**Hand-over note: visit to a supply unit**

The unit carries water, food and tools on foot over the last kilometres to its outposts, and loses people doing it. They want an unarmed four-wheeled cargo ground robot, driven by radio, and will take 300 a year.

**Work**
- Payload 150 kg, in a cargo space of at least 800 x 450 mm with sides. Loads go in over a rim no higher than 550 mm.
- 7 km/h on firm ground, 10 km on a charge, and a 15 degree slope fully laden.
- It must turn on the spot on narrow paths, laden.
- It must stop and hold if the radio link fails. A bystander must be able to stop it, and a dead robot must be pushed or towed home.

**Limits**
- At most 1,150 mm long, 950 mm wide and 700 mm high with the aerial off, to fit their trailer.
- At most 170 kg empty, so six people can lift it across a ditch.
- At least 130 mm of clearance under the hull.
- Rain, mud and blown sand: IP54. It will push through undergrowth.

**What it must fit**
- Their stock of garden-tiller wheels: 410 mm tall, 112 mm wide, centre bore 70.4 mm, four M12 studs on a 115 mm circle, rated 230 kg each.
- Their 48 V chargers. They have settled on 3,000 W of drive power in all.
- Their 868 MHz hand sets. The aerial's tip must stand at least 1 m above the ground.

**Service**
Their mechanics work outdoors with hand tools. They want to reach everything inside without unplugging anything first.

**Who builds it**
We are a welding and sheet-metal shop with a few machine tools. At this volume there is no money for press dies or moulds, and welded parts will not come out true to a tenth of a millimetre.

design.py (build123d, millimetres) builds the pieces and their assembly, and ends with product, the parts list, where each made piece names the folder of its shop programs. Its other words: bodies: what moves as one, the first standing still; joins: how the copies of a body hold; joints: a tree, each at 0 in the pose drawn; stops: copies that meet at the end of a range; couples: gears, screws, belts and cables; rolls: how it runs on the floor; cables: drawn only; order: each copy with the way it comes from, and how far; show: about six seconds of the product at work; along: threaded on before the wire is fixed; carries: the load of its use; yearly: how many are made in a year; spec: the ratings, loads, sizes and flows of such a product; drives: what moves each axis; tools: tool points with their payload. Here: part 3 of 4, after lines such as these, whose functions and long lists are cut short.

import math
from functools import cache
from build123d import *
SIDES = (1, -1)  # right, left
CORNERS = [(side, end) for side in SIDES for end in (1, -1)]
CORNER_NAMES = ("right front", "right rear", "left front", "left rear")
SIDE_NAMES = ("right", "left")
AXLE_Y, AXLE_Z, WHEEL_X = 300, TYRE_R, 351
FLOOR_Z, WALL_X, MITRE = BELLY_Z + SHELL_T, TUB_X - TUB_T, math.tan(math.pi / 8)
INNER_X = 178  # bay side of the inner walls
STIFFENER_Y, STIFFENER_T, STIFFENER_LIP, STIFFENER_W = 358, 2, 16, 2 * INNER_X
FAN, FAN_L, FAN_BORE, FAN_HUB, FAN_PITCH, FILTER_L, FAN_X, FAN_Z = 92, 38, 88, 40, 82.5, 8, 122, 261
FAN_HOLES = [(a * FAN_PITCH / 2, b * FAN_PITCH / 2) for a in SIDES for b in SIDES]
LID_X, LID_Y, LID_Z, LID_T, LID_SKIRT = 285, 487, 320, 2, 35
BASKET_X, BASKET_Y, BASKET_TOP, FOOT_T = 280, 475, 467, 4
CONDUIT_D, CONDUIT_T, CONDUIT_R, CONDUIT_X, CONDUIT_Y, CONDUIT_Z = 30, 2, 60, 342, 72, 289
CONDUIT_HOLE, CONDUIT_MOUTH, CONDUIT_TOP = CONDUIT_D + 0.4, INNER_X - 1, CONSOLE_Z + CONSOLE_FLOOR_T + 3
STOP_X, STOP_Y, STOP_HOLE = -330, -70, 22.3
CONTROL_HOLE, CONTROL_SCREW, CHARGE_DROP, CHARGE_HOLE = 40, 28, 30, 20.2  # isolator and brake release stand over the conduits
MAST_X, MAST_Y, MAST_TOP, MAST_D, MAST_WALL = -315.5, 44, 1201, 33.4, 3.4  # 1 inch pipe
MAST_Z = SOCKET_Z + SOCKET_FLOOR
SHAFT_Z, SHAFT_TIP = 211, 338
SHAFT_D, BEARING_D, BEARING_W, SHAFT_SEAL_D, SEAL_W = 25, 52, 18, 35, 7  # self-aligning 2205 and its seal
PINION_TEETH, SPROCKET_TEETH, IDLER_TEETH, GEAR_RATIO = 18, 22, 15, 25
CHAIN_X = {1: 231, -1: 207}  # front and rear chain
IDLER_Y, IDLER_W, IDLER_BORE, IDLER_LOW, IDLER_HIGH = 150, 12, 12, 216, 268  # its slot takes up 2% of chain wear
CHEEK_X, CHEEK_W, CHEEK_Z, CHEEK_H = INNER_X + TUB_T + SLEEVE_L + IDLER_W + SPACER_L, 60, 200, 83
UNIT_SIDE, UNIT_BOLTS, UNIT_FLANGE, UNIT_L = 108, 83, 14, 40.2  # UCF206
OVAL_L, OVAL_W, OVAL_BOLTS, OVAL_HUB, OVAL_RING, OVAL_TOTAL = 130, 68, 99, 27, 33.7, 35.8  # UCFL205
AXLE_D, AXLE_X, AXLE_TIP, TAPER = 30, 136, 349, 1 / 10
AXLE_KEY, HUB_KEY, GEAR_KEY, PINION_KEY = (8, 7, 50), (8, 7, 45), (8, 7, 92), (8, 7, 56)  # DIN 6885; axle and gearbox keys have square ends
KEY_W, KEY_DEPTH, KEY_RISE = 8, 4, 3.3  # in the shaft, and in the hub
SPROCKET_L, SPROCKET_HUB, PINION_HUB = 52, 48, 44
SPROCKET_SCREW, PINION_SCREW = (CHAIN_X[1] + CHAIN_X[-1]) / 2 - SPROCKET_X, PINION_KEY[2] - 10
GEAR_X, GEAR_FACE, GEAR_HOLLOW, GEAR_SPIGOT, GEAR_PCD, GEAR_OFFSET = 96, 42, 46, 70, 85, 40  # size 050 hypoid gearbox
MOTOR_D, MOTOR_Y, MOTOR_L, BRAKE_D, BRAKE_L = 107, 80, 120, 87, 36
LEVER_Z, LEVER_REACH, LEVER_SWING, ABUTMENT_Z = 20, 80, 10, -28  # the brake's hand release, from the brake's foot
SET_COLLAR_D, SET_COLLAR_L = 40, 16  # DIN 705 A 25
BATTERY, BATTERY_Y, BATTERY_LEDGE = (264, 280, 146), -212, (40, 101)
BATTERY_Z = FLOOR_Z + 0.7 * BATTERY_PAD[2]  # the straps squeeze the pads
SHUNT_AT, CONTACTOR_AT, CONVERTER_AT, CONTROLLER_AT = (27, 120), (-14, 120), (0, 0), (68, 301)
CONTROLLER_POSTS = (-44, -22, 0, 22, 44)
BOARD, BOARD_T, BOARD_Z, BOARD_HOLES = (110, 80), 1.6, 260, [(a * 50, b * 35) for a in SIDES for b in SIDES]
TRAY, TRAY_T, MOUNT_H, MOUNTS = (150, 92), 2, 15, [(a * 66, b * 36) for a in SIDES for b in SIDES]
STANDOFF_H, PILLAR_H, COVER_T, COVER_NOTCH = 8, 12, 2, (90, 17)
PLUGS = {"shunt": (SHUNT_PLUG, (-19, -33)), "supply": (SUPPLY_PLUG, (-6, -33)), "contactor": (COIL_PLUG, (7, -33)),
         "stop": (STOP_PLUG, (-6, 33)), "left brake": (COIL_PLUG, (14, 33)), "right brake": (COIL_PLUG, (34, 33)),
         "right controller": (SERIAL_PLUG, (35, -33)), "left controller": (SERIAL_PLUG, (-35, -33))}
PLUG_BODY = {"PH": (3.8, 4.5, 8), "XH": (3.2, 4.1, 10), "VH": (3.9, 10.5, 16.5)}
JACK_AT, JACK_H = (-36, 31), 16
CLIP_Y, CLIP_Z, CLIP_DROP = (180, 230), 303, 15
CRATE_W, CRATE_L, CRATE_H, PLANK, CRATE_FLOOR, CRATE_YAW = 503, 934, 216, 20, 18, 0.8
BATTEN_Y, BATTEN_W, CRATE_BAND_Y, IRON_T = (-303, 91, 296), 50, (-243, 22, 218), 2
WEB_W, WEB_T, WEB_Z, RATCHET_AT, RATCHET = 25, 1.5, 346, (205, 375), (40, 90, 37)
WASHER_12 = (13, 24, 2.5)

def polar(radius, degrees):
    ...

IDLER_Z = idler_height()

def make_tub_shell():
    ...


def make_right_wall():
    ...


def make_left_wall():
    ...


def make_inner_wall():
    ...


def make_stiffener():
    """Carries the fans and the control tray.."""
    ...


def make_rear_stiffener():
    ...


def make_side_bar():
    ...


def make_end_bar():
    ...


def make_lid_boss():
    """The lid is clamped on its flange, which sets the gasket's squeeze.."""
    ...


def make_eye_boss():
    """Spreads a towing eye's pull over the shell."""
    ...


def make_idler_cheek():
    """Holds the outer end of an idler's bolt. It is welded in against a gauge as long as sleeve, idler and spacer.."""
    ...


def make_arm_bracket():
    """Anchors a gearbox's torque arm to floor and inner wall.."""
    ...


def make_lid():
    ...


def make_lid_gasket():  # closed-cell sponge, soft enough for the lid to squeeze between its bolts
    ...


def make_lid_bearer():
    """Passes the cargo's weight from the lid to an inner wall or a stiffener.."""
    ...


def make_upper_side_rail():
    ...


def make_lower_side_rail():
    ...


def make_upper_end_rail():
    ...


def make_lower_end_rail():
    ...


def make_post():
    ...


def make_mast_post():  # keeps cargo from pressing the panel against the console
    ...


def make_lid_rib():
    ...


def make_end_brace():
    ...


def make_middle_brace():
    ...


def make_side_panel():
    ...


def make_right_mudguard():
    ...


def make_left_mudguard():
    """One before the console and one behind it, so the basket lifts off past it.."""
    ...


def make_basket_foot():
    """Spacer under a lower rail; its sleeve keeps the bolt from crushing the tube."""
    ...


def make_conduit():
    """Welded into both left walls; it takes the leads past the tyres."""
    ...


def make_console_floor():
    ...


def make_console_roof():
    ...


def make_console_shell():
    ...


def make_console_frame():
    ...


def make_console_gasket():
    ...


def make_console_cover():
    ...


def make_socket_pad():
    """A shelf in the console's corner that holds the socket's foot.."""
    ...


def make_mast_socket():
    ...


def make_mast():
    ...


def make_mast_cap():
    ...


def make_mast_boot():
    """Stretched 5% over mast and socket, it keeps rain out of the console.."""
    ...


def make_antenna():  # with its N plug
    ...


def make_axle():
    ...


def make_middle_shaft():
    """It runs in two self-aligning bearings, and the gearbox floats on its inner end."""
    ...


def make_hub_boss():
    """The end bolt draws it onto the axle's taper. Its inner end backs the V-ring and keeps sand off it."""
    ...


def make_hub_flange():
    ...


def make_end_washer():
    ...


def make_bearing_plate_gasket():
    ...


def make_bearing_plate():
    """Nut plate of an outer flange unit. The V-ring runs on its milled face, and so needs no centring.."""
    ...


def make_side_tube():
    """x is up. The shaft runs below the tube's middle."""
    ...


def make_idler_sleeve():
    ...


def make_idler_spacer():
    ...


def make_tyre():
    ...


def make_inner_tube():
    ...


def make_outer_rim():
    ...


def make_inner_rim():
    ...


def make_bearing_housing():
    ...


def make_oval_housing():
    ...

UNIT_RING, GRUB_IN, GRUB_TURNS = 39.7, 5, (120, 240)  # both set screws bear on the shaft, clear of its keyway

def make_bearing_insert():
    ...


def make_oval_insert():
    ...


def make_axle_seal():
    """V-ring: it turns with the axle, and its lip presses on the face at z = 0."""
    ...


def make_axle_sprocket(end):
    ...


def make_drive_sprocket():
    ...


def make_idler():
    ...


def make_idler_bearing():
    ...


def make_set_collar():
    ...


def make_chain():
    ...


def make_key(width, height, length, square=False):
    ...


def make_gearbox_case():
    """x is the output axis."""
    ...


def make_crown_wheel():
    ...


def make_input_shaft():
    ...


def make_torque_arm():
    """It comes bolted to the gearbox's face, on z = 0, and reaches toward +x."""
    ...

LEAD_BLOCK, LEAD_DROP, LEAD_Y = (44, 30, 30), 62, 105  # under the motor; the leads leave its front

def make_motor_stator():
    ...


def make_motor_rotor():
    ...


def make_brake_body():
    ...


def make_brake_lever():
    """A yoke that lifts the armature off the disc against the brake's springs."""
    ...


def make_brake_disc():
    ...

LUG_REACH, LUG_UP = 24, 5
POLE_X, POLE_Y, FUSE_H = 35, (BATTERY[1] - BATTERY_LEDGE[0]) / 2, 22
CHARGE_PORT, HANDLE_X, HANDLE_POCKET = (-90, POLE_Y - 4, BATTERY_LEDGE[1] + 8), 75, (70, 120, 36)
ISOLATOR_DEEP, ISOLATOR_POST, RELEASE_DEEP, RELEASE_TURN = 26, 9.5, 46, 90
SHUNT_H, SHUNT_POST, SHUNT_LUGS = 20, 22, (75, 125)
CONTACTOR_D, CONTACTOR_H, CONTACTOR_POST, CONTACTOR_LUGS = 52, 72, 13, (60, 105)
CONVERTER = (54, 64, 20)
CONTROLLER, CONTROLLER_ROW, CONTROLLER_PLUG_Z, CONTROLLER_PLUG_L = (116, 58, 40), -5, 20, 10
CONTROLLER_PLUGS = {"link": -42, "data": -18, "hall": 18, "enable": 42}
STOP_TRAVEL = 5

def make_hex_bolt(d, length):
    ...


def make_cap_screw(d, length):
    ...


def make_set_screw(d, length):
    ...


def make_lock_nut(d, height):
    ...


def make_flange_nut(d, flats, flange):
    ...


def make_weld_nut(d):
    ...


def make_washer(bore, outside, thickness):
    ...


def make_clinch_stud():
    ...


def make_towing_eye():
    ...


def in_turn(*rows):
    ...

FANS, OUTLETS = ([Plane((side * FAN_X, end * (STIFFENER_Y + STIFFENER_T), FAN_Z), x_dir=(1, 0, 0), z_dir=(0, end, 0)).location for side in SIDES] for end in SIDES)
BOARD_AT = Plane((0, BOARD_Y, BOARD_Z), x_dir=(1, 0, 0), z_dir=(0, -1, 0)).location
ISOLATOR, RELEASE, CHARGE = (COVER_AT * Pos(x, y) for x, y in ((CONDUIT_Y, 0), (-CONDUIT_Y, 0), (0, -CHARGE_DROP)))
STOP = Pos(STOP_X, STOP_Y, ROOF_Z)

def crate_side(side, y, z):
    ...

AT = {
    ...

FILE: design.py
    "Crate band": [crate_side(side, y, 0) for side in SIDES for y in CRATE_BAND_Y],
    "Crate hinge": [crate_side(1, y, CRATE_H) for y in BATTEN_Y],
    "Crate latch": [crate_side(-1, y, CRATE_H) for y in BATTEN_Y],
    "Strap": [Pos(0, 0, WEB_Z)],
    "Ratchet": [Pos(*RATCHET_AT, LID_Z)],
    "Strap hook": [Pos(0, -BASKET_Y - WEB_T - 2.9, WEB_Z + WEB_W - 9)],
    "Strap toggle": [Pos(0, BASKET_Y + 5.6, WEB_Z + WEB_W + 3.7)],
}


def every(*names):
    return [f"{name}-{k + 1}" for name in names for k in range(len(AT[name]))]


def share(k, of, *names):
    """The copies that belong to the k-th of so many wheels, sides or bearings."""
    return [copy for name in names for per in [len(AT[name]) // of] for copy in every(name)[k * per:(k + 1) * per]]


# ---------------------------------------------------------------- pieces
OLIVE, GREY_OLIVE, ZINC = "#62654a paint", "#565c50 paint", "zinc steel"
STEEL, ALUMINIUM = "mild steel S235", "aluminium 6061-T6"


def made(material, finish, *names):
    return {name: {"folder": name.lower().replace(" ", "_"), "material": material, "finish": finish} for name in names}


def bought(name, material, finish, grams, *threads, **words):
    return {"bought": name, "material": material, "finish": finish, "grams": grams, **({"threads": list(threads)} if threads else {}), **words}


def thread(male, d, pitch, start, stop):
    start, stop = ([0, 0, v] if isinstance(v, (int, float)) else list(v) for v in (start, stop))
    return {"male": male, "d": d, "pitch": pitch, "from": start, "to": stop}


def set_threads(d, pitch, z, outside, *holes):
    """Radial threads, each as (angle, radius where it ends)."""
    return [thread(False, d, pitch, (*polar(outside / 2, turn), z), (*polar(inner, turn), z)) for turn, inner in holes]


def hub_threads(bore, hub, z):
    return set_threads(6, 1, z, hub, (0, bore / 2 + KEY_RISE), (90, bore / 2))


def fan_threads(depth):
    return [thread(False, 4, 0.7, (x, y, 0), (x, y, depth)) for x, y in FAN_HOLES]


WHEEL = "wheel 4.00-8, chevron tyre with inner tube on a split steel rim, 4 x 115, 230 kg"
FLANGE_UNIT = "four-bolt flange ball bearing, series 206, bore 30, greased and sealed"
OVAL_UNIT = "two-bolt flange ball bearing, series 205, bore 25, self-aligning, greased and sealed"
SHAFT_BEARING = "self-aligning ball bearing 2205-2RS, 25 x 52 x 18"
IDLER_UNIT = "idler sprocket 08B-1, 15 teeth, hardened, on a sealed ball bearing 6301"
GEARMOTOR = ("hypoid gearbox 050, 25:1, 130 N m, with torque arm, brushless motor 48 V 1500 W 3200 rpm, Hall sensors, thermistor "
             "and spring brake 24 V 5 N m with hand release")
FAN_UNIT, OUTLET_UNIT = "filter fan 92 x 92 x 38, 24 V 14 W, 200 m3/h, 350 Pa, IP54", "outlet filter 92 x 92 with mat, IP54"
RELEASE_UNIT = "panel lever for two Bowden cables, latching at a quarter turn, with monitor switch, sealed to its panel, IP67"
STOP_UNIT = "latching emergency stop switch, 22 mm, red mushroom 40, two break contacts 10 A, sealed front and rear to IP67"
ISOLATOR_UNIT = "battery isolator switch 48 V 200 A, with detented key, sealed to its panel, IP67"
CRATE_UNIT, STRAP_UNIT = "wooden supply crate 934 x 503 x 236", "ratchet strap 25 mm"

PIECES = {
    **made(STEEL, OLIVE, "Tub shell", "Right wall", "Left wall", "Inner wall", "Stiffener", "Rear stiffener", "Side bar", "End bar", "Lid boss", "Eye boss",
           "Idler cheek", "Arm bracket", "Battery chock", "Conduit", "Console floor", "Console shell", "Console roof", "Console frame", "Socket pad", "Mast socket",
           "Hub boss", "Hub flange", "End washer"),
    **made("aluminium 5052-H32", OLIVE, "Lid", "Console cover"),
    **made("aluminium 6063-T6", OLIVE, "Lid rib"),
    **made(STEEL, GREY_OLIVE, "Basket foot", "Lower side rail", "Upper side rail", "Lower end rail", "Upper end rail", "Post", "Mast post", "Side panel",
           "Right mudguard", "Left mudguard", "End brace", "Middle brace"),
    **made(STEEL, ZINC, "Bearing plate", "Battery strap"),
    **made("free-cutting steel 11SMnPb30", ZINC, "Idler sleeve", "Idler spacer"),
    **made("alloy steel 42CrMo4", ZINC, "Axle", "Middle shaft"),  # from quenched and tempered bar
    **made(ALUMINIUM, "#74786a paint", "Side tube"),
    **made("aluminium 5052-H32", "aluminium", "Control tray"),
    **made("phenolic laminate", "#2c322c paint", "Mast"),
    **made("PVC", "black plastic", "Mast cap"),
    **made("foam", "black rubber", "Lid gasket", "Battery pad"),
    **made("rubber EPDM", "black rubber", "Lid bearer", "Console gasket"),
    **made("rubber NBR", "black rubber", "Bearing plate gasket", "Side tube gasket"),
    **made("acrylic", "clear", "Board cover"),
    **made("FR4", "green", "Control board"),
    **{name: {"bought": size} for name, size in {
        "Floor stud": "STUD M6x16", "Clip stud": "STUD M6x16", "Floor nut": "ISO7040 M6", "Clip nut": "ISO7040 M6", "Lid bolt": "ISO4017 M8x35",
        "Mast screw": "ISO4017 M6x10", "Bearing screw": "ISO4762 M10x30", "Inner bearing screw": "ISO4762 M10x25", "Insert set screw": "ISO4026 M6x6",
        "Oval set screw": "ISO4026 M6x6", "Sprocket set screw": "ISO4026 M6x6", "Drive set screw": "ISO4026 M6x6", "Collar screw": "ISO4026 M8x8",
        "Wheel stud": "ISO4017 M12x35", "Rim nut": "ISO7040 M8", "Idler washer": "ISO7089 M12", "Idler bolt": "ISO4017 M12x100", "Oval washer": "ISO7089 M12",
        "Oval bolt": "ISO4017 M12x30", "Arm bolt": "ISO4017 M10x30", "Side tube screw": "ISO4762 M6x20", "Wall clinch nut": "CLINCH M6", "Clinch nut": "CLINCH M5",
        "Small screw": "ISO4762 M5x10", "Console screw": "ISO4762 M5x10", "Fan screw": "ISO4762 M4x8", "Mount clinch nut": "CLINCH M4",
        "Mount nut": "ISO10511 M4", "Standoff": "STANDOFF M3x8", "Cover screw": "ISO4762 M3x8"}.items()},
    "End bolt": {"bought": "ISO4017 M12x30", "finish": OLIVE},
    "Rim bolt": {"bought": "ISO4017 M8x16", "finish": OLIVE},
    "Wheel nut": bought("serrated flange nut M12, class 8, zinc plated, DIN 6923", "steel", ZINC, 22, thread(False, 12, 1.75, 0, 12)),
    "Towing eye": bought("eye bolt DIN580 M10, 230 kg, steel C15E, zinc-plated", "steel", ZINC, 93, thread(True, 10, 1.5, -17, 0)),
    "Idler nut": bought("serrated flange nut M12, class 8, zinc plated, DIN 6923", "steel", ZINC, 22, thread(False, 12, 1.75, 0, 12)),
    **{name: bought("hexagon weld nut DIN 929 M10", "steel", OLIVE, 10, thread(False, 10, 1.5, 0, 8)) for name in ("Bearing nut", "Arm nut")},
    "Oval nut": bought("hexagon weld nut DIN 929 M12", "steel", OLIVE, 14, thread(False, 12, 1.75, 0, 10)),
    "Screw seal": bought("sealing ring DIN 7603 A 6 x 10 x 1, soft aluminium", "aluminium", "aluminium", 0.13),
    "Tyre": bought(WHEEL, "rubber", "#3c3e42 rubber", 2700),
    "Inner tube": bought(WHEEL, "butyl rubber", "black rubber", 330),
    "Outer rim": bought(WHEEL, "steel", "#555845 paint", 1050),
    "Inner rim": bought(WHEEL, "steel", "#555845 paint", 1050),
    "Bearing housing": bought(FLANGE_UNIT, "cast iron", "green paint", 960),
    "Bearing insert": bought(FLANGE_UNIT, "bearing steel 100Cr6", "bright steel", 140,
                             *set_threads(6, 1, UNIT_L - GRUB_IN, UNIT_RING, *[(turn, AXLE_D / 2) for turn in GRUB_TURNS])),
    "Oval housing": bought(OVAL_UNIT, "cast iron", "green paint", 535),
    "Oval insert": bought(OVAL_UNIT, "bearing steel 100Cr6", "bright steel", 86,
                          *set_threads(6, 1, OVAL_TOTAL - GRUB_IN, OVAL_RING, *[(turn, SHAFT_D / 2) for turn in GRUB_TURNS])),
    "Shaft bearing outer": bought(SHAFT_BEARING, "bearing steel 100Cr6", "bright steel", 115),
    "Shaft bearing inner": bought(SHAFT_BEARING, "bearing steel 100Cr6", "bright steel", 45),
    "Axle seal": bought("V-ring face seal 30 A, nbr", "rubber", "black rubber", 3),
    "Shaft seal": bought("rotary shaft seal 20 x 35 x 7, type AS, nbr", "rubber", "black rubber", 10),
    **{name: bought(f"sprocket 08B-1, 22 teeth, hub 48 x 52 {hub}, bore 30, keyway 8", "steel C45", "steel", 660, *hub_threads(AXLE_D, SPROCKET_HUB, SPROCKET_SCREW))
       for name, hub in (("Front sprocket", "on one side"), ("Rear sprocket", "on both sides"))},
    "Drive sprocket": bought("double sprocket for two 08B-1 chains, 18 teeth, hardened, bore 25, keyway 8", "steel C45", "steel", 720,
                             *hub_threads(SHAFT_D, PINION_HUB, PINION_SCREW)),
    "Idler": bought(IDLER_UNIT, "steel C45", "steel", 160),
    "Idler bearing": bought(IDLER_UNIT, "bearing steel 100Cr6", "bright steel", 14),
    "Chain": bought("sealed X-ring roller chain 428, pitch 12.7, 32 kN, 68 pitches with riveted joining link", "steel", "grey steel", 720),
    **{name: bought("parallel key DIN6885 {} {} x {} x {}, steel C45".format(form, *key), "steel C45", "bright steel", round(math.prod(key) * 0.0076))
       for name, form, key in (("Axle key", "B", AXLE_KEY), ("Hub key", "A", HUB_KEY), ("Gearbox key", "B", GEAR_KEY), ("Drive sprocket key", "A", PINION_KEY))},
    "Set collar": bought("set collar DIN 705 A 25", "steel", ZINC, 93, *set_threads(8, 1.25, SET_COLLAR_L / 2, SET_COLLAR_D, (0, SHAFT_D / 2))),
    "Gearbox case": bought(GEARMOTOR, "aluminium", "#2a5fa8 paint", 2700),
    "Crown wheel": bought(GEARMOTOR, "hardened steel", "steel", 850),
    "Input shaft": bought(GEARMOTOR, "hardened steel", "bright steel", 550),
    "Torque arm": bought(GEARMOTOR, "steel", ZINC, 310),
    "Brake lever": bought(GEARMOTOR, "steel", ZINC, 60),
    "Motor stator": bought(GEARMOTOR, "aluminium", "black paint", 3300),
    "Motor rotor": bought(GEARMOTOR, "steel", "steel", 1400),
    "Brake body": bought(GEARMOTOR, "steel", ZINC, 820),
    "Brake disc": bought(GEARMOTOR, "steel with linings", "black", 80),
    "Antenna": bought("collinear rod antenna 868 MHz, 50 ohm, N socket", "glass fibre", "white plastic", 280),
    "Battery": bought("LiFePO4 battery pack 48 V 40 Ah with BMS protection and thermistor, 150 A, two handles", "ABS case", "#2f3a4a plastic", 18000,
                      thread(True, 8, 1.25, (-POLE_X, POLE_Y, BATTERY_LEDGE[1]), (-POLE_X, POLE_Y, BATTERY_LEDGE[1] + 12))),
    "Fuse": bought("battery terminal fuse 80 V 150 A", "ceramic and copper", "red plastic", 60, thread(False, 8, 1.25, 0, 14)),
    "Isolator": bought(ISOLATOR_UNIT, "PA6", "black plastic", 150),
    "Isolator key": bought(ISOLATOR_UNIT, "PA6", "red plastic", 15),
    "Release body": bought(RELEASE_UNIT, "PA6", "black plastic", 110),
    "Release lever": bought(RELEASE_UNIT, "aluminium", "yellow paint", 45),
    "Fan frame": bought(FAN_UNIT, "PBT", "black plastic", 140, *fan_threads(FILTER_L)),
    "Fan rotor": bought(FAN_UNIT, "PBT", "dark grey plastic", 80),
    "Inlet filter": bought(FAN_UNIT, "ABS", "black plastic", 16),
    "Inlet mat": bought(FAN_UNIT, "felt", "white fabric", 4),
    "Outlet filter": bought(OUTLET_UNIT, "ABS", "black plastic", 16, *fan_threads(FILTER_L)),
    "Outlet mat": bought(OUTLET_UNIT, "felt", "white fabric", 4),
    "Shunt": bought("current shunt 200 A 50 mV on its base", "brass", "brass", 130),
    "Contactor": bought("sealed DC contactor 48 V 200 A, coil 24 V 4 W, with precharge resistor", "PA6", "black plastic", 380),
    "Converter": bought("DC-DC converter 48 V to 24 V 4 A, potted, with a 5 A fuse in its plus lead", "aluminium", "aluminium", 130),
    "Motor controller": bought("brushless motor controller 48 V, 35 A, 70 A peak, reversible, Hall, serial and enable inputs", "aluminium", "black anodised aluminium", 520),

    "Rubber mount": bought("rubber buffer mount 15 x 15 M4, two studs 10 mm", "steel", "black rubber", 8, thread(True, 4, 0.7, 0, -10), thread(True, 4, 0.7, MOUNT_H, MOUNT_H + 10)),
    "Pillar": bought("brass board pillar M3 x 12, with stud", "brass", "brass", 2.5, thread(True, 3, 0.5, 0, -6), thread(False, 3, 0.5, PILLAR_H, PILLAR_H - 7)),
    "Supply connector": bought("JST VH header with keyed, latching plug, 2 pins, 10 A", "PA6", "white plastic", 1.6),
    "Shunt connector": bought("JST PH header with keyed plug, 2 pins, 2 A", "PA6", "white plastic", 0.3),
    "Two-pin connector": bought("JST XH header with keyed plug, 2 pins, 3 A", "PA6", "white plastic", 0.5),
    "Three-pin connector": bought("JST XH header with keyed plug, 3 pins, 3 A", "PA6", "white plastic", 0.7),
    "Four-pin connector": bought("JST XH header with keyed plug, 4 pins, 3 A", "PA6", "white plastic", 0.9),
    "Antenna jack": bought("SMA board jack with plug, 50 ohm", "brass", "gold", 5),
    "Stop button": bought(STOP_UNIT, "PA6", "yellow plastic", 14, thread(True, 22, 1.5, -13, -0.5)),
    "Stop head": bought(STOP_UNIT, "PA6", "red plastic", 14),
    "Stop nut": bought(STOP_UNIT, "PA6", "grey plastic", 4, thread(False, 22, 1.5, 0, 6)),
    "Stop contacts": bought(STOP_UNIT, "PA6", "grey plastic", 28),
    "Charge socket": bought("panel socket M20, 2 pins, 10 A, potted, IP67, with cap", "brass", "nickel", 22, thread(True, 20, 1, -10, 0)),
    "Socket nut": bought("panel nut M20 x 1", "brass", "nickel", 2.4, thread(False, 20, 1, 0, 3)),
    "Grommet": bought("push-in conduit bush, tube bore 26, bore 23", "rubber", "black rubber", 2),
    "Mast boot": bought("stepped rubber boot for tubes 44 and 33, EPDM", "rubber", "black rubber", 14),
    "Cable clip": bought("cushioned cable clip for a 12 mm bundle, M6", "steel", "black rubber", 8),
    "Crate body": bought(CRATE_UNIT, "pine", "#6f6c42 paint", 9500, prop=True),
    "Crate lid": bought(CRATE_UNIT, "pine", "#77724f paint", 5200, prop=True),
    **{name: bought(CRATE_UNIT, "steel", "#55694c paint", grams, prop=True) for name, grams in (("Crate corner", 290), ("Crate band", 75), ("Crate hinge", 200), ("Crate latch", 200))},
    "Strap": bought(STRAP_UNIT, "webbing", "#1878c0 fabric", 45, flexible=True),
    **{name: bought(STRAP_UNIT, "steel", ZINC, grams) for name, grams in (("Ratchet", 190), ("Strap hook", 14), ("Strap toggle", 30))},
}

# ---------------------------------------------------------------- what moves, and what holds
AXLE_PARTS = ("Axle", "Axle key", "Sprocket set screw", "Bearing insert", "Insert set screw", "Axle seal", "Hub key", "Hub boss", "Hub flange", "Wheel stud",
              "End washer", "End bolt", "Tyre", "Inner tube", "Outer rim", "Inner rim", "Rim bolt", "Rim nut", "Wheel nut")
SHAFT_PARTS = ("Middle shaft", "Crown wheel", "Gearbox key", "Set collar", "Collar screw", "Oval insert", "Oval set screw", "Drive sprocket key", "Drive sprocket",
               "Drive set screw", "Shaft bearing inner")
AXLE_SPROCKETS = in_turn(every("Front sprocket"), every("Rear sprocket"))
BODIES = {
    "hull": ["Tub shell-1"],
    **{f"{name} wheel": share(k, 4, *AXLE_PARTS) + [AXLE_SPROCKETS[k]] for k, name in enumerate(CORNER_NAMES)},
    **{f"{name} idler": [f"Idler-{k + 1}"] for k, name in enumerate(CORNER_NAMES)},
    **{f"{name} shaft": share(k, 2, *SHAFT_PARTS) for k, name in enumerate(SIDE_NAMES)},
    **{f"{name} rotor": share(k, 2, "Input shaft", "Motor rotor", "Brake disc") for k, name in enumerate(SIDE_NAMES)},
    **{f"{name} brake lever": [f"Brake lever-{k + 1}"] for k, name in enumerate(SIDE_NAMES)},
    **{f"{name} fan": [f"Fan rotor-{k + 1}"] for k, name in enumerate(SIDE_NAMES)},
    "stop head": ["Stop head-1"],
    "isolator key": ["Isolator key-1"],
    "brake release": ["Release lever-1"],
}


def hinge(name, at, axis):
    return {"name": name, "type": "hinge", "on": "hull", "moves": name, "at": at, "axis": axis}


AHEAD = [-1, 0, 0]  # a turn about this axis drives ahead
JOINTS = [
    *[hinge(f"{name} shaft", [side * GEAR_X, 0, SHAFT_Z], AHEAD) for side, name in zip(SIDES, SIDE_NAMES)],
    *[hinge(f"{name} wheel", [side * WHEEL_X, end * AXLE_Y, AXLE_Z], AHEAD) for (side, end), name in zip(CORNERS, CORNER_NAMES)],
    *[hinge(f"{name} idler", [side * CHAIN_X[end], end * IDLER_Y, IDLER_Z], AHEAD) for (side, end), name in zip(CORNERS, CORNER_NAMES)],
    *[hinge(f"{name} rotor", [side * GEAR_X, MOTOR_Y, SHAFT_Z + GEAR_OFFSET], [0, 1, 0]) for side, name in zip(SIDES, SIDE_NAMES)],
    {"name": "stop button", "type": "slide", "on": "hull", "moves": "stop head", "at": list(STOP.position), "axis": [0, 0, -1], "range": [0, STOP_TRAVEL],
     "holds_by": ["Stop head-1", "Stop button-1"]},
    {**hinge("isolator key", list(ISOLATOR.position), [-1, 0, 0]), "range": [0, 90], "holds_by": ["Isolator key-1", "Isolator-1"]},
    {**hinge("brake release", list(RELEASE.position), [-1, 0, 0]), "range": [0, RELEASE_TURN], "holds_by": ["Release lever-1", "Release body-1"]},
    *[{**hinge(f"{name} brake lever", [side * GEAR_X, MOTOR_Y + MOTOR_L + LEVER_Z, SHAFT_Z + GEAR_OFFSET], [0, 0, side]), "range": [0, LEVER_SWING]}
      for side, name in zip(SIDES, SIDE_NAMES)],
    *[hinge(f"{name} fan", list(fan.position), [0, 1, 0]) for fan, name in zip(FANS, SIDE_NAMES)],
]
COUPLES = [
    *[{"follows": f"{name} rotor", "drive": f"{name} shaft", "ratio": GEAR_RATIO, "between": [f"Input shaft-{k + 1}", f"Crown wheel-{k + 1}"], "unit": True}
      for k, name in enumerate(SIDE_NAMES)],
    *[{"follows": f"{name} wheel", "drive": f"{SIDE_NAMES[k // 2]} shaft", "between": [AXLE_SPROCKETS[k], f"Drive sprocket-{k // 2 + 1}"], "belt": f"Chain-{k + 1}"}
      for k, name in enumerate(CORNER_NAMES)],
    # an idler meshes with the back of its chain, and so turns the other way
    *[{"follows": f"{name} idler", "drive": f"{SIDE_NAMES[k // 2]} shaft", "between": [f"Idler-{k + 1}", f"Drive sprocket-{k // 2 + 1}"], "belt": f"Chain-{k + 1}", "crossed": True}
      for k, name in enumerate(CORNER_NAMES)],
    *[{"follows": f"{name} brake lever", "drive": "brake release", "ratio": LEVER_SWING / RELEASE_TURN, "cable": True} for name in SIDE_NAMES],
]


def joined(how, firsts, seconds):
    """Each of the firsts with its share of the seconds."""
    per = len(seconds) // len(firsts)
    return [[second, first, how] for k, first in enumerate(firsts) for second in seconds[k * per:(k + 1) * per]]


WALLS, PANELS, GUARDS = ["Right wall-1", "Left wall-1"], every("Side panel"), every("Right mudguard", "Left mudguard")
GUARD_PANELS = [PANELS[0], PANELS[1], PANELS[1]]
GUARD_BRACES = [["End brace-1", "End brace-2", "Middle brace-1"], ["End brace-3", "Middle brace-2"], ["End brace-4", "Middle brace-3"]]
CORNER_POSTS, MIDDLE_POSTS = every("Post")[:4], every("Post")[4:]
BOARD_SOCKETS = every("Supply connector", "Shunt connector", "Two-pin connector", "Three-pin connector", "Four-pin connector", "Antenna jack")
JOINS = [
    # MIG seams; those of the tub's outside and of its bosses run all round, the thin sheet is stitched
    *joined("weld", ["Tub shell-1"], WALLS + every("Inner wall", "End bar", "Battery chock", "Eye boss")),
    *joined("weld", every("Side bar"), every("Lid boss")[:6]), *joined("weld", every("End bar"), every("Lid boss")[6:]),
    *joined("weld", WALLS, every("Idler cheek")), *joined("weld", ["Tub shell-1"], every("Arm bracket")), *joined("weld", every("Arm bracket"), every("Arm nut")),
    *[join for name in ("Arm bracket", "Bearing nut", "Oval nut") for join in joined("weld", every("Inner wall"), every(name))],
    *[join for sheet in every("Inner wall", "Tub shell") for join in joined("weld", [sheet], every("Stiffener", "Rear stiffener"))],
    *[join for sheet in ("Left wall-1", "Inner wall-2", "Console floor-1") for join in joined("weld", [sheet], every("Conduit"))],
    *[join for sheet in every("Console shell", "Console frame") for join in joined("weld", [sheet], every("Console floor", "Console roof"))],
    *joined("weld", ["Console shell-1"], every("Console frame", "Socket pad")), *joined("weld", ["Mast socket-1"], every("Console roof", "Socket pad")),
    *joined("weld", WALLS, every("Side bar")),
    *[join for bar in every("End bar") for join in joined("weld", [bar], WALLS + every("Side bar"))],
    *joined("weld", ["Lid-1"], every("Lid rib")),
    *[join for level in ("Lower", "Upper") for rail in every(f"{level} side rail") for join in joined("weld", [rail], every(f"{level} end rail"))],
    *[join for level in ("Lower", "Upper") for join in joined("weld", every(f"{level} side rail"), CORNER_POSTS) + joined("weld", every(f"{level} end rail"), MIDDLE_POSTS)
      + joined("weld", every(f"{level} side rail"), PANELS) + [["Mast post-1", f"{level} side rail-2", "weld"]]],
    *joined("weld", every("Lower side rail"), every("Basket foot")[:6]), *joined("weld", every("Lower end rail"), every("Basket foot")[6:]),
    *joined("weld", GUARD_PANELS, GUARDS),
    *[join for sheets in (GUARD_PANELS, GUARDS) for sheet, braces in zip(sheets, GUARD_BRACES) for join in joined("weld", [sheet], braces)],
    *joined("weld", every("Hub boss"), every("Hub flange")),
    *joined("press", ["Tub shell-1"], every("Floor stud")), *joined("press", ["Inner wall-2"], every("Clip stud")),
    *joined("press", WALLS, every("Wall clinch nut")), *joined("press", ["Console cover-1"], every("Clinch nut")),
    *joined("press", ["Stiffener-1"], every("Mount clinch nut")), *joined("press", 2 * every("Conduit"), every("Grommet")),
    *joined("press", ["Control tray-1"], every("Standoff")),
    *joined("press", every("Axle"), every("Axle seal")),
    *joined("press", every("Side tube"), every("Shaft bearing outer")), *joined("press", every("Side tube"), every("Shaft seal")),
    *joined("press", every("Middle shaft"), every("Shaft bearing inner")),
    *joined("solder", ["Control board-1"], BOARD_SOCKETS),
    ["Mast cap-1", "Mast-1", "glue"], ["Mast boot-1", "Mast-1", "press"], *joined("glue", ["Tub shell-1"], every("Battery pad")), *joined("glue", ["Lid-1"], every("Lid bearer")),
    *joined("tie", ["Strap-1"], MIDDLE_POSTS), ["Ratchet-1", "Lid-1", "rests"],
    *[["Crate body-1", support, "rests"] for support in ("Upper end rail-2", "Mast post-1", "Ratchet-1")],
]

# ---------------------------------------------------------------- order of assembly
# Every screw, stud, eye and set screw in a tapped hole is set with sealing threadlocker. End bolts get 70 N m, idler bolts 60, console screws 1.
# Each chain is riveted shut on its sprockets, and set to 5 mm of slack. The cut ends of the rails are deburred, and left open to drain.
# Chains and bearings are sealed and need no oil. For service ten bolts free basket and lid; console and mast stay on the tub, and no lead is undone.
# Fans and filters then come off their screws, and lift out past the stiffeners' lips.
UP, DOWN, FORE, AFT, RIGHT, LEFT = [0, 0, 1], [0, 0, -1], [0, 1, 0], [0, -1, 0], [1, 0, 0], [-1, 0, 0]


def put(copies, way=None, travel=60):
    copies = [copies] if isinstance(copies, str) else copies
    return {"put": copies, "from": way, "travel": travel} if way else {"put": copies}


def lowered(copies, *moves):
    """Comes down from above, then makes these moves backward."""
    return {"put": [copies] if isinstance(copies, str) else copies, "path": [list(move) for move in moves] + [[0, 0, 240]]}


def group(name, *steps):
    return {"group": name, "steps": list(steps)}


def outward(place):
    return [round(v, 4) for v in Plane(place).z_dir]


def fitted(name, travel=30, only=None):
    """Each copy comes along its own axis; those that come the same way share a step."""
    ways = {}
    for copy, place in zip(every(name), AT[name]):
        if only is None or copy in only:
            ways.setdefault(tuple(outward(place)), []).append(copy)
    return [put(copies, list(way), travel) for way, copies in ways.items()]


def with_set_screw(name, copies, screw, k, of=4):
    """A bought hub comes with its set screws started."""
    return group(name, put(copies), *fitted(screw, 10, share(k, of, screw)))


def tub_steps():
    ways = (RIGHT, LEFT)
    return [
        *[group(f"{name} wall", put(WALLS[k]), put(share(k, 2, "Idler cheek"), ways[1 - k]), *fitted("Wall clinch nut", 10, share(k, 2, "Wall clinch nut")))
          for k, name in enumerate(SIDE_NAMES)],
        *[group(f"{name} arm bracket", put(f"Arm bracket-{k + 1}"), put(f"Arm nut-{k + 1}", ways[k], 20)) for k, name in enumerate(SIDE_NAMES)],
        *[group(f"{name} inner wall", put(f"Inner wall-{k + 1}"), put(share(k, 2, "Oval nut") + k * every("Clip stud"), ways[k], 25),
                put(f"@{name} arm bracket", ways[1 - k], 25)) for k, name in enumerate(SIDE_NAMES)],
        group("fan wall", put("Stiffener-1"), put(every("Mount clinch nut"), FORE, 10)),
        *[group(f"side bar {k + 1}", put(f"Side bar-{k + 1}"), put(every("Lid boss")[3 * k:3 * k + 3], UP, 25)) for k in range(2)],
        *[group(f"end bar {k + 1}", put(f"End bar-{k + 1}"), put(every("Lid boss")[6 + 2 * k:8 + 2 * k], UP, 25)) for k in range(2)],
        put("Tub shell-1"), put(every("Floor stud"), DOWN, 25), put(every("Eye boss", "Battery chock"), UP, 200),
        *[put(f"@{name} inner wall", UP, 200) for name in SIDE_NAMES], put("@fan wall", UP, 200), put("Rear stiffener-1", UP, 200),
        *[put(share(k, 2, "Bearing nut"), ways[k], 25) for k in range(2)],  # on a jig, once the seams beside them have cooled
        put("@right wall", RIGHT), put("@left wall", LEFT), *[put(f"@{bar} bar {k + 1}", UP) for bar in ("end", "side") for k in range(2)],
        put(every("Conduit"), LEFT, 120), *[put(f"{name}-1", UP, 150) for name in ("Console floor", "Console shell", "Socket pad", "Console roof", "Mast socket")],
        put("Console frame-1", LEFT), *fitted("Towing eye"),
        lowered(every("Grommet")[:2] + every("Cable clip"), (20, 0, 0)), lowered(every("Clip nut"), (20, 0, 0)),
        {"put": every("Grommet")[2:], "path": [[0, 0, 20], [-70, 0, 0]]}]


def axle_steps(k):
    (side, end), name = CORNERS[k], CORNER_NAMES[k]
    out, outer, inner = [side, 0, 0], 2 * k, 2 * k + 1
    at_wall, at_cheek = (f"Idler sleeve-{k + 1}", f"Idler spacer-{k + 1}")[::end]
    return [
        *[with_set_screw(f"bearing {n + 1}", share(n, 8, "Bearing housing", "Bearing insert"), "Insert set screw", n, 8) for n in (outer, inner)],
        with_set_screw(f"{name} sprocket", AXLE_SPROCKETS[k], "Sprocket set screw", k),
        put(share(k, 4, "Bearing plate gasket"), out, 30), put(share(k, 4, "Bearing plate"), out, 30), lowered(f"@bearing {outer + 1}", (-side * 25, 0, 0)),
        lowered(share(k, 4, "Bearing screw"), (-side * 50, 0, 0)), lowered(f"@{name} sprocket"), put(share(k, 4, "Axle"), out, 230),
        lowered(share(k, 4, "Axle key"), (-side * 105, 0, 0), (0, -end * 30, 0)), lowered(f"@bearing {inner + 1}", (-side * 60, 0, 0), (0, -end * 10, 0)),
        lowered(share(k, 4, "Inner bearing screw"), (-side * 50, 0, 0)),
        lowered(at_cheek, (-side * 6, 0, 0)), lowered(share(k, 4, "Idler", "Idler bearing")), lowered(at_wall),
        lowered(share(k, 4, "Idler nut"), (0, 0, CHEEK_Z + CHEEK_H + 14 - IDLER_Z), (-side * 25, 0, 0)),
        lowered(share(k, 4, "Idler washer"), (-side * 10, 0, 0)), lowered(share(k, 4, "Idler bolt"), (-side * 110, 0, 0))]


def drive_steps(k):
    """The bearing is pressed into the side tube by its outer ring; the shaft is then pressed in against a sleeve on the inner ring, and the seal goes in last."""
    side, name = SIDES[k], SIDE_NAMES[k]
    out, inward = [side, 0, 0], [-side, 0, 0]
    return [
        with_set_screw(f"{name} oval unit", share(k, 2, "Oval housing", "Oval insert"), "Oval set screw", k, 2),
        lowered(f"@{name} oval unit", (-side * 10, 0, 0)), lowered(share(k, 2, "Oval washer"), (-side * 20, 0, 0)), lowered(share(k, 2, "Oval bolt"), (-side * 40, 0, 0)),
        lowered(share(k, 2, "Gearbox case", "Crown wheel", "Input shaft", "Torque arm", "Motor stator", "Motor rotor", "Brake body", "Brake disc", "Brake lever")),
        group(f"{name} drive sprocket", put(share(k, 2, "Drive sprocket")), put(share(k, 2, "Drive sprocket key"), inward, 70),
              *fitted("Drive set screw", 10, share(k, 2, "Drive set screw"))),
        lowered(f"@{name} drive sprocket", (-side * 8, 0, 0)),
        group(f"{name} side tube", put(share(k, 2, "Side tube")), put(share(k, 2, "Shaft bearing outer", "Shaft bearing inner"), inward, 25),
              put(share(k, 2, "Middle shaft"), inward, 80), put(share(k, 2, "Shaft seal"), out, 60)),
        put(share(k, 2, "Side tube gasket"), out, 20), put(f"@{name} side tube", out, 260), put(share(k, 2, "Screw seal"), out, 70), put(share(k, 2, "Side tube screw"), out, 70),
        lowered(share(k, 2, "Gearbox key"), (-side * (GEAR_KEY[2] + 2), 0, 0)),
        lowered(share(k, 2, "Arm bolt"), (-side * 40, 0, 0)), *[{"put": [chain], "in_place": "threaded"} for chain in share(k, 2, "Chain")]]


def collar_steps(k):
    name = f"{SIDE_NAMES[k]} collar"
    return [with_set_screw(name, share(k, 2, "Set collar"), "Collar screw", k, 2), lowered(f"@{name}", (-SIDES[k] * 25, 0, 0))]


def electric_steps():
    nose = STIFFENER_LIP + 1  # fans and filters go down past the stiffeners' lips
    return [
        *[lowered(share(k, 2, "Fan frame", "Fan rotor", "Inlet filter", "Inlet mat"), (0, nose, 5)) for k in range(2)],
        *[lowered(share(k, 2, "Outlet filter", "Outlet mat"), (0, -nose, 0)) for k in range(2)],
        *[lowered(share(k, 2, "Fan screw"), (0, -end * 20, 0)) for k, end in enumerate(SIDES)],
        put(every("Shunt", "Contactor", "Converter"), UP, 200), put(every("Motor controller"), UP, 200), put(every("Floor nut")[:-4], UP, 200),
        group("board", put("Control board-1"), put(BOARD_SOCKETS, AFT, 10)),
        group("control", put("Control tray-1"), put(every("Standoff"), FORE, 15),
              put("@board", AFT, 20), put(every("Pillar"), AFT, 15), put("Board cover-1", AFT, 20), put(every("Cover screw"), AFT, 15)),
        lowered(every("Rubber mount"), (0, -15, 0)), lowered("@control", (0, -15, 0)), lowered(every("Mount nut"), (0, -40, 0))]


def console_steps():
    return [
        put(every("Stop button", "Stop head"), UP, 30), *[{"put": [f"{name}-1"], "path": [[0, 0, -20], [-90, 0, 0]]} for name in ("Stop nut", "Stop contacts")],
        group("mast", put("Mast-1"), put("Mast cap-1", UP, 30), put("Mast boot-1", DOWN, 120)), put("Antenna-1", UP, 140), put("@mast", UP, 700), put(every("Mast screw"), LEFT, 15),
        group("console cover", put("Console cover-1"), put(every("Clinch nut"), RIGHT, 10), put(every("Isolator", "Isolator key"), LEFT), put(every("Release body", "Release lever"), LEFT),
              put(every("Small screw"), LEFT, 20), put("Charge socket-1", LEFT, 30), put("Socket nut-1", RIGHT, 30)),
        put("Console gasket-1", LEFT), put("@console cover", LEFT), put(every("Console screw"), LEFT, 20),
        put(every("Battery pad"), UP, 200), put("Battery-1", UP, 200), put(every("Battery strap"), UP, 200), put(every("Floor nut")[-4:], UP, 200), put("Fuse-1", UP, 80)]


def wheel_steps(k):
    side, name = CORNERS[k][0], CORNER_NAMES[k]
    out, inward = [side, 0, 0], [-side, 0, 0]
    return [
        put(share(k, 4, "Axle seal"), out, 70), *fitted("Hub key", 15, share(k, 4, "Hub key")),
        group(f"{name} hub", put(share(k, 4, "Hub boss")), put(share(k, 4, "Hub flange"), inward, 70), put(share(k, 4, "Wheel stud"), inward, 40)),
        put(f"@{name} hub", out, 80), put(f"End washer-{k + 1}", out, 20), put(f"End bolt-{k + 1}", out, 40),
        group(f"{name} wheel", put(share(k, 4, "Tyre", "Inner tube", "Outer rim", "Inner rim")), put(share(k, 4, "Rim bolt"), out), put(share(k, 4, "Rim nut"), inward)),
        put(f"@{name} wheel", out, 100), put(share(k, 4, "Wheel nut"), out)]


def basket_steps():
    bolts = every("Lid bolt")
    return [
        group("lid", put("Lid-1"), put(every("Lid rib"), DOWN), put(every("Lid bearer"), DOWN)),
        group("basket", put("Lower side rail-1"), put(every("Lower end rail"), LEFT), put("Lower side rail-2", LEFT), put(every("Basket foot"), DOWN, 30),
              put(every("Post", "Mast post"), UP), put(every("Upper side rail"), UP), put(every("Upper end rail"), UP),
              put(PANELS[0], RIGHT), put(PANELS[1], LEFT), put(GUARDS[0], RIGHT), put(GUARDS[1:], LEFT), put(every("End brace", "Middle brace"), DOWN)),
        put("Lid gasket-1", UP, 320), put("@lid", UP, 340), put("@basket", UP, 320),
        *[lowered(row, (0, 0, 45), way) for row, way in ((bolts[:3], (-40, 0, 0)), (bolts[3:6], (40, 0, 0)), (bolts[6:8], (0, -40, 0)), (bolts[8:], (0, 40, 0)))]]


ORDER = [*tub_steps(), *[step for k in range(4) for step in axle_steps(k)], *electric_steps(),
         *[step for steps in (drive_steps, collar_steps) for k in range(2) for step in steps(k)], *console_steps(), *basket_steps(), *[step for k in range(4) for step in wheel_steps(k)],
         put("Ratchet-1", UP, 160), put("Strap hook-1", AFT), put("Strap toggle-1", FORE), {"put": ["Strap-1"], "in_place": "tied"},
         put(every("Crate body", "Crate lid", "Crate corner", "Crate band", "Crate hinge", "Crate latch"), UP, 160)]

# ---------------------------------------------------------------- cables
# 48 V, 150 A: battery > fuse > isolator on the console > precharged contactor > both motor controllers, back through the shunt; 25 mm2, 10 mm2 to each controller (70 A peak).
# 24 V, 4 A: fused converter, fed behind the isolator > control board (2.1 A) and both fans (0.6 A each, by a 2-core lead).
# 3.3 V, 0.5 A: the board's own regulator, for processor, radio, watchdog and shunt amplifier.
# Each motor: its controller, by three 6 mm2 phase leads. Its Hall sensors and thermistor: the same controller, by a 6-core lead. Each controller: the board, by a 4-core serial lead.
# Each brake (24 V, 0.8 A) and the contactor's coil (24 V, 0.2 A): a switch of its own on the board, by a 2-core lead. Shunt: the board's amplifier, by a twisted pair.
# Stop button, first contact: a 2-core lead, in series with the 24 V of contactor and brakes; it and the watchdog each cut the drives and let the brakes close.
# Stop button, second contact: in series with the brake release's switch, by a 2-core lead to the enable inputs of both controllers.
# Charge socket: a 2-core lead to the battery's fused charge port (10 A). Antenna: 50 ohm lead to the radio on the board. Brake release: a Bowden cable to each brake.
# Plugs at the board: supply JST VH, shunt JST PH, coils 2-pin XH, stop button 3-pin XH with its middle pin empty, serial leads 4-pin XH.
def cable(d, finish, *points):
    """Through (place, heading) pairs, all in the hull."""
    return {"d": d, "finish": f"{finish} rubber", "through": [["hull", [round(v, 1) for v in at], [round(v, 3) for v in Vector(way).normalized()]] for at, way in points]}


def lug_end(x, y, z, turn, leaving=True):
    way = Vector(polar(1, turn))
    return Vector(x, y, z + LUG_UP) + way * LUG_REACH, way if leaving else -way


def plug_end(name):
    (series, _), at = PLUGS[name]
    return (BOARD_AT * Pos(*at, BOARD_T + PLUG_BODY[series][2])).position, FORE


def controller_post(side, k):
    return lug_end(side * (CONTROLLER_AT[0] + CONTROLLER_POSTS[k]), CONTROLLER_AT[1] + CONTROLLER_ROW, FLOOR_Z + CONTROLLER[2], -90, False)


def controller_plug(side, name):
    return side * (CONTROLLER_AT[0] + CONTROLLER_PLUGS[name]), CONTROLLER_AT[1] - CONTROLLER[1] / 2 - CONTROLLER_PLUG_L, FLOOR_Z + CONTROLLER_PLUG_Z


def down_conduit(y, out):
    """From the console into the bay; out is the lead's place toward the outside of the bend."""
    x, z, r = CONDUIT_R - CONDUIT_X, CONDUIT_Z + CONDUIT_R, CONDUIT_R + out
    bend = [((x - polar(r, turn)[0], y, z - polar(r, turn)[1]), (polar(1, turn)[1], 0, -polar(1, turn)[0])) for turn in (0, 45, 90)]
    return [((x - r, y, CONDUIT_TOP + 4), DOWN), *bend, ((4 - CONDUIT_MOUTH, y, z - r), RIGHT)]


def power_cables():
    pole_y, pole_z = BATTERY_Y + POLE_Y, BATTERY_Z + BATTERY_LEDGE[1]
    (kx, ky), (sx, sy), (cx, cy) = CONTACTOR_AT, SHUNT_AT, CONVERTER_AT
    contactor_z, shunt_z, tail_y, tail_z = FLOOR_Z + CONTACTOR_H, FLOOR_Z + SHUNT_H, cy + CONVERTER[1] / 2, FLOOR_Z + CONVERTER[2] / 2
    feed, switched = (((ISOLATOR * Pos(way * ISOLATOR_POST, -5, -ISOLATOR_DEEP - LUG_UP)).position, DOWN) for way in SIDES)
    return [
        cable(9, "red", feed, *down_conduit(-CONDUIT_Y - 5, -2), lug_end(-POLE_X, pole_y, pole_z + FUSE_H, 180, False)),
        cable(9, "red", switched, *down_conduit(-CONDUIT_Y + 5, -2), ((-60, -CONDUIT_Y + 5, 289), RIGHT), ((kx, -20, 270), (0, 4, -1)),
              lug_end(kx, ky - CONTACTOR_POST, contactor_z, -90, False)),
        cable(9, "black", lug_end(POLE_X, pole_y, pole_z, 90), ((16, 0, 222), (0, 1, -1)), lug_end(sx, sy - SHUNT_POST, shunt_z, -90, False)),
        *[cable(6, "red", lug_end(kx, ky + CONTACTOR_POST, contactor_z, turn), controller_post(side, 0)) for side, turn in zip(SIDES, CONTACTOR_LUGS)],
        *[cable(6, "black", lug_end(sx, sy + SHUNT_POST, shunt_z, turn), controller_post(side, 1)) for side, turn in zip(SIDES, SHUNT_LUGS)],
        cable(2.5, "red", ((cx - 12, tail_y, tail_z), FORE), ((kx - 24, 80, 205), (0, 1, 2)), ((kx - 7, ky - CONTACTOR_POST, contactor_z + 4), RIGHT)),
        cable(2.5, "black", ((cx + 18, tail_y, tail_z), FORE), ((sx + 20, 75, 165), FORE), ((sx + 20, 115, 194), (0, 2, 1)), ((sx, sy + SHUNT_POST, shunt_z + 13), DOWN)),
        cable(4, "grey", ((cx - 17, tail_y, tail_z), FORE), ((kx - 32, 95, 168), FORE), ((kx - 32, 150, 200), (0, 2, 1)), ((kx, 250, 226), FORE), plug_end("supply")),
        cable(3, "grey", ((sx, sy, shunt_z - 4), UP), ((sx, 175, 228), FORE), ((-10, 275, 236), (-1, 3, 0)), plug_end("shunt")),
        cable(3, "grey", ((kx - 10, ky + 24, 205), FORE), plug_end("contactor")),
        cable(5, "black", (CHARGE.position + Vector(15, 0, 0), RIGHT), ((-CONDUIT_X, -22, CHARGE.position.Z), AFT), ((-CONDUIT_X - 9, -52, CHARGE.position.Z - 2), (-1, -8, -2)), *down_conduit(-CONDUIT_Y, 7),
              ((CHARGE_PORT[0] - 12, BATTERY_Y + CHARGE_PORT[1], BATTERY_Z + CHARGE_PORT[2]), RIGHT))]


def motor_cables(side, name):
    x, y, z = side * GEAR_X, MOTOR_Y + LEAD_Y, SHAFT_Z + GEAR_OFFSET
    return [
        *[cable(5, colour, ((x + side * 14 * (k - 1), y, z - LEAD_DROP), FORE), controller_post(side, k + 2)) for k, colour in enumerate(("yellow", "green", "blue"))],
        cable(4, "black", ((x - side * 10, y, z - LEAD_DROP - 10), FORE), (controller_plug(side, "hall"), FORE)),
        cable(4, "grey", (controller_plug(side, "data"), AFT), ((side * 57, 235, 198), UP), ((side * 52, 265, 226), FORE), plug_end(f"{name} controller")),
        cable(3.5, "black", ((x - side * 20, MOTOR_Y + MOTOR_L + BRAKE_L, z + 15), FORE), plug_end(f"{name} brake")),
        cable(3, "black", ((side * 23, CONVERTER_AT[1] + CONVERTER[1] / 2, FLOOR_Z + 6), FORE), ((side * 56, 85, FLOOR_Z + 4), FORE), ((side * 132, 200, FLOOR_Z + 10), FORE),
              ((side * 130, 255, 215), (0, 1, 1)), ((side * FAN_X, STIFFENER_Y + STIFFENER_T, FAN_Z - FAN_BORE / 2 + 8), FORE))]


def release_cable(side, name):
    """A Bowden cable from the lever's drum to a brake's yoke; it passes between the left gearbox and its motor's flange."""
    x, y, z = side * (GEAR_X - LEVER_REACH), MOTOR_Y + MOTOR_L, SHAFT_Z + GEAR_OFFSET
    lane, height = CONDUIT_Y - 6.5, CONDUIT_Z + 7 + 3 * side
    bowden = cable(5, "black", ((-CONDUIT_X + 3 * side, lane, RELEASE.position.Z - CONTROL_HOLE / 2 + 2), DOWN), *down_conduit(lane, -3 * side),
                   ((-130, lane - 1, height), RIGHT), ((-60, lane - 1, height), RIGHT), ((x, 120, z + 22), (0, 2, -1)), ((x, y + ABUTMENT_Z - 4, z), FORE), ((x, y + LEVER_Z - 2, z), FORE))
    bowden["through"][0][0], bowden["through"][-1][0] = "brake release", f"{name} brake lever"
    return bowden


def console_cables():
    clip_x, clip_z, contacts = 8 - INNER_X, CLIP_Z - CLIP_DROP - 1, STOP.position + Vector(0, 19, -38)

    def along_wall(out, up, clips):
        return [((clip_x + 23 + out, CONDUIT_Y + 32, clip_z + up), FORE), *[((clip_x + out, y + way * 10, clip_z + up), FORE) for y in clips for way in (-1, 1)]]

    return [
        cable(5, "black", (contacts + Vector(5, 0, 0), FORE), ((STOP_X, 10, 490), (0, 2, -1)), ((STOP_X - 2, 58, 466), (0, 1, -0.6)), *down_conduit(CONDUIT_Y + 6, -4), *along_wall(-2.6, 1.5, CLIP_Y),
              ((-130, 282, 294), RIGHT), ((-40, 282, 300), RIGHT), plug_end("stop")),
        cable(5, "black", (contacts - Vector(5, 0, 0), FORE), ((RELEASE * Pos(CONTROL_HOLE / 2 - 0.5, 0, 10 - RELEASE_DEEP)).position, FORE)),
        cable(5, "black", ((-CONDUIT_X - 5, CONDUIT_Y + 4, RELEASE.position.Z - CONTROL_HOLE / 2 + 1), DOWN), *down_conduit(CONDUIT_Y + 4, 5), *along_wall(0, -3, CLIP_Y[:1]),
              ((-160, 215, 250), DOWN), ((-145, 215, 195), (1, 0, -2)), (controller_plug(-1, "enable"), FORE)),
        cable(4, "black", (controller_plug(-1, "link"), AFT), ((0, 236, FLOOR_Z + CONTROLLER_PLUG_Z), RIGHT), (controller_plug(1, "link"), FORE)),
        cable(5, "black", ((MAST_X, MAST_Y, MAST_Z - 38), DOWN), *down_conduit(CONDUIT_Y, -8), *along_wall(2.6, 1.5, CLIP_Y),
              ((-130, 276, 288), RIGHT), ((-66, 284, 288), RIGHT), ((BOARD_AT * Pos(*JACK_AT, BOARD_T + JACK_H)).position, FORE))]


CABLES = [*power_cables(), *[lead for side, name in zip(SIDES, SIDE_NAMES) for lead in (*motor_cables(side, name), release_cable(side, name))], *console_cables()]

MOTOR_TORQUE, MOTOR_RPM, GEAR_EFFICIENCY, PAYLOAD = 4.5, 3200, 0.92, 150
SHAFT_TORQUE = math.floor(MOTOR_TORQUE * GEAR_RATIO * GEAR_EFFICIENCY)  # 126 N m a side at the wheels, at 8.1 km/h

HAUL = 360 * SPROCKET_TEETH / PINION_TEETH  # turn of the middle shafts for one turn of the wheels

product = {
    "name": "Four-wheel skid-steer cargo robot",
    "yearly": 300,
    "pieces": PIECES,
    "bodies": BODIES,
    "joins": JOINS,
    "joints": JOINTS,
    "couples": COUPLES,
    "stops": [{"joint": "stop button", "at": STOP_TRAVEL, "between": ["Stop head-1", "Stop button-1"]}],
    "drives": [{"joint": f"{name} shaft", "by": [f"Motor stator-{k + 1}", f"Motor rotor-{k + 1}"], "rated": SHAFT_TORQUE, "peak": 2 * SHAFT_TORQUE,
                "speed": 6 * MOTOR_RPM / GEAR_RATIO, "brake": True} for k, name in enumerate(SIDE_NAMES)],
    "tools": [{"on": "Lid-1", "at": [0, 0, LID_Z], "payload_kg": PAYLOAD}],
    "rolls": {"along": [0, 1, 0], "wheels": [[f"{name} wheel", f"Tyre-{k + 1}"] for k, name in enumerate(CORNER_NAMES)], "driven_by": "right front wheel"},
    "carries": [{"on": ["Lid-1"], "newtons": 10 * PAYLOAD}],
    "cables": CABLES,
    "order": ORDER,
    "show": [{"move": {"right shaft": HAUL, "left shaft": HAUL}, "seconds": 3}, {"move": {"right shaft": 0, "left shaft": 0}, "seconds": 2.5},
             {"move": {"stop button": STOP_TRAVEL}, "seconds": 0.5}],
    "spec": {"size": [840, 1010, MAST_TOP], "grams": 153000, "volts": 48, "watts": 3000, "ip": 54, "mates": [["Hub flange-1", "PCD 115"]],
             "loads": [{"joint": f"{name} shaft", "newton_metres": 2 * SHAFT_TORQUE} for name in SIDE_NAMES]},
}

if __name__ == "__main__":
    assembly = Compound(children=[
        *[at * make_tub_shell() for at in AT["Tub shell"]],  # Tub shell
        *[at * make_right_wall() for at in AT["Right wall"]],  # Right wall
        *[at * make_left_wall() for at in AT["Left wall"]],  # Left wall
        *[at * make_inner_wall() for at in AT["Inner wall"]],  # Inner wall
        *[at * make_stiffener() for at in AT["Stiffener"]],  # Stiffener
        *[at * make_rear_stiffener() for at in AT["Rear stiffener"]],  # Rear stiffener
        *[at * make_side_bar() for at in AT["Side bar"]],  # Side bar
        *[at * make_end_bar() for at in AT["End bar"]],  # End bar
        *[at * make_clinch_stud() for at in AT["Floor stud"]],  # Floor stud
        *[at * make_lock_nut(6, 7) for at in AT["Floor nut"]],  # Floor nut
        *[at * make_towing_eye() for at in AT["Towing eye"]],  # Towing eye
        *[at * make_eye_boss() for at in AT["Eye boss"]],  # Eye boss
        *[at * make_lid_boss() for at in AT["Lid boss"]],  # Lid boss
        *[at * make_lid_gasket() for at in AT["Lid gasket"]],  # Lid gasket
        *[at * make_lid_bearer() for at in AT["Lid bearer"]],  # Lid bearer
        *[at * make_lid() for at in AT["Lid"]],  # Lid
        *[at * make_lid_rib() for at in AT["Lid rib"]],  # Lid rib
        *[at * make_hex_bolt(8, 35) for at in AT["Lid bolt"]],  # Lid bolt
        *[at * make_basket_foot() for at in AT["Basket foot"]],  # Basket foot
        *[at * make_lower_side_rail() for at in AT["Lower side rail"]],  # Lower side rail
        *[at * make_upper_side_rail() for at in AT["Upper side rail"]],  # Upper side rail
        *[at * make_lower_end_rail() for at in AT["Lower end rail"]],  # Lower end rail
        *[at * make_upper_end_rail() for at in AT["Upper end rail"]],  # Upper end rail
        *[at * make_post() for at in AT["Post"]],  # Post
        *[at * make_mast_post() for at in AT["Mast post"]],  # Mast post
        *[at * make_side_panel() for at in AT["Side panel"]],  # Side panel
        *[at * make_right_mudguard() for at in AT["Right mudguard"]],  # Right mudguard
        *[at * make_left_mudguard() for at in AT["Left mudguard"]],  # Left mudguard
        *[at * make_end_brace() for at in AT["End brace"]],  # End brace
        *[at * make_middle_brace() for at in AT["Middle brace"]],  # Middle brace
        *[at * make_conduit() for at in AT["Conduit"]],  # Conduit
        *[at * make_console_floor() for at in AT["Console floor"]],  # Console floor
        *[at * make_console_shell() for at in AT["Console shell"]],  # Console shell
        *[at * make_console_roof() for at in AT["Console roof"]],  # Console roof
        *[at * make_console_frame() for at in AT["Console frame"]],  # Console frame
        *[at * make_console_gasket() for at in AT["Console gasket"]],  # Console gasket
        *[at * make_console_cover() for at in AT["Console cover"]],  # Console cover
        *[at * make_cap_screw(5, 10) for at in AT["Console screw"]],  # Console screw
        *[at * make_socket_pad() for at in AT["Socket pad"]],  # Socket pad
        *[at * make_mast_socket() for at in AT["Mast socket"]],  # Mast socket
        *[at * make_mast() for at in AT["Mast"]],  # Mast
        *[at * make_mast_cap() for at in AT["Mast cap"]],  # Mast cap
        *[at * make_hex_bolt(6, 10) for at in AT["Mast screw"]],  # Mast screw
        *[at * make_mast_boot() for at in AT["Mast boot"]],  # Mast boot
        *[at * make_antenna() for at in AT["Antenna"]],  # Antenna
        *[at * make_bearing_plate() for at in AT["Bearing plate"]],  # Bearing plate
        *[at * make_bearing_plate_gasket() for at in AT["Bearing plate gasket"]],  # Bearing plate gasket
        *[at * make_axle_seal() for at in AT["Axle seal"]],  # Axle seal
        *[at * make_bearing_housing() for at in AT["Bearing housing"]],  # Bearing housing
        *[at * make_bearing_insert() for at in AT["Bearing insert"]],  # Bearing insert
        *[at * make_cap_screw(10, 30) for at in AT["Bearing screw"]],  # Bearing screw
        *[at * make_cap_screw(10, 25) for at in AT["Inner bearing screw"]],  # Inner bearing screw
        *[at * make_weld_nut(10) for at in AT["Bearing nut"]],  # Bearing nut
        *[at * make_set_screw(6, 6) for at in AT["Insert set screw"]],  # Insert set screw
        *[at * make_axle() for at in AT["Axle"]],  # Axle
        *[at * make_axle_sprocket(1) for at in AT["Front sprocket"]],  # Front sprocket
        *[at * make_axle_sprocket(-1) for at in AT["Rear sprocket"]],  # Rear sprocket
        *[at * make_key(*AXLE_KEY, True) for at in AT["Axle key"]],  # Axle key
        *[at * make_set_screw(6, 6) for at in AT["Sprocket set screw"]],  # Sprocket set screw
        *[at * make_key(*HUB_KEY) for at in AT["Hub key"]],  # Hub key
        *[at * make_hub_boss() for at in AT["Hub boss"]],  # Hub boss
        *[at * make_hub_flange() for at in AT["Hub flange"]],  # Hub flange

        *[at * make_hex_bolt(12, 35) for at in AT["Wheel stud"]],  # Wheel stud
        *[at * make_end_washer() for at in AT["End washer"]],  # End washer
        *[at * make_hex_bolt(12, 30) for at in AT["End bolt"]],  # End bolt
        *[at * make_tyre() for at in AT["Tyre"]],  # Tyre
        *[at * make_inner_tube() for at in AT["Inner tube"]],  # Inner tube
        *[at * make_outer_rim() for at in AT["Outer rim"]],  # Outer rim
        *[at * make_inner_rim() for at in AT["Inner rim"]],  # Inner rim
        *[at * make_hex_bolt(8, 16) for at in AT["Rim bolt"]],  # Rim bolt
        *[at * make_lock_nut(8, 9.2) for at in AT["Rim nut"]],  # Rim nut
        *[at * make_flange_nut(12, 18, 26) for at in AT["Wheel nut"]],  # Wheel nut
        *[at * make_chain() for at in AT["Chain"]],  # Chain
        *[at * make_idler() for at in AT["Idler"]],  # Idler
        *[at * make_idler_bearing() for at in AT["Idler bearing"]],  # Idler bearing
        *[at * make_idler_sleeve() for at in AT["Idler sleeve"]],  # Idler sleeve
        *[at * make_idler_spacer() for at in AT["Idler spacer"]],  # Idler spacer
        *[at * make_idler_cheek() for at in AT["Idler cheek"]],  # Idler cheek
        *[at * make_flange_nut(12, 18, 26) for at in AT["Idler nut"]],  # Idler nut
        *[at * make_washer(*WASHER_12) for at in AT["Idler washer"]],  # Idler washer
        *[at * make_hex_bolt(12, 100) for at in AT["Idler bolt"]],  # Idler bolt
        *[at * make_gearbox_case() for at in AT["Gearbox case"]],  # Gearbox case
        *[at * make_crown_wheel() for at in AT["Crown wheel"]],  # Crown wheel
        *[at * make_input_shaft() for at in AT["Input shaft"]],  # Input shaft
        *[at * make_motor_stator() for at in AT["Motor stator"]],  # Motor stator
        *[at * make_motor_rotor() for at in AT["Motor rotor"]],  # Motor rotor
        *[at * make_brake_body() for at in AT["Brake body"]],  # Brake body
        *[at * make_brake_disc() for at in AT["Brake disc"]],  # Brake disc
        *[at * make_brake_lever() for at in AT["Brake lever"]],  # Brake lever
        *[at * make_torque_arm() for at in AT["Torque arm"]],  # Torque arm
        *[at * make_hex_bolt(10, 30) for at in AT["Arm bolt"]],  # Arm bolt
        *[at * make_weld_nut(10) for at in AT["Arm nut"]],  # Arm nut
        *[at * make_arm_bracket() for at in AT["Arm bracket"]],  # Arm bracket
        *[at * make_oval_housing() for at in AT["Oval housing"]],  # Oval housing
        *[at * make_oval_insert() for at in AT["Oval insert"]],  # Oval insert
        *[at * make_set_screw(6, 6) for at in AT["Oval set screw"]],  # Oval set screw
        *[at * make_washer(*WASHER_12) for at in AT["Oval washer"]],  # Oval washer
        *[at * make_hex_bolt(12, 30) for at in AT["Oval bolt"]],  # Oval bolt
        *[at * make_weld_nut(12) for at in AT["Oval nut"]],  # Oval nut
        *[at * make_middle_shaft() for at in AT["Middle shaft"]],  # Middle shaft
        *[at * make_key(*GEAR_KEY, True) for at in AT["Gearbox key"]],  # Gearbox key
        *[at * make_set_collar() for at in AT["Set collar"]],  # Set collar
        *[at * make_set_screw(8, 8) for at in AT["Collar screw"]],  # Collar screw
        *[at * make_key(*PINION_KEY) for at in AT["Drive sprocket key"]],  # Drive sprocket key
        *[at * make_drive_sprocket() for at in AT["Drive sprocket"]],  # Drive sprocket
        *[at * make_set_screw(6, 6) for at in AT["Drive set screw"]],  # Drive set screw
        *[at * make_side_tube() for at in AT["Side tube"]],  # Side tube
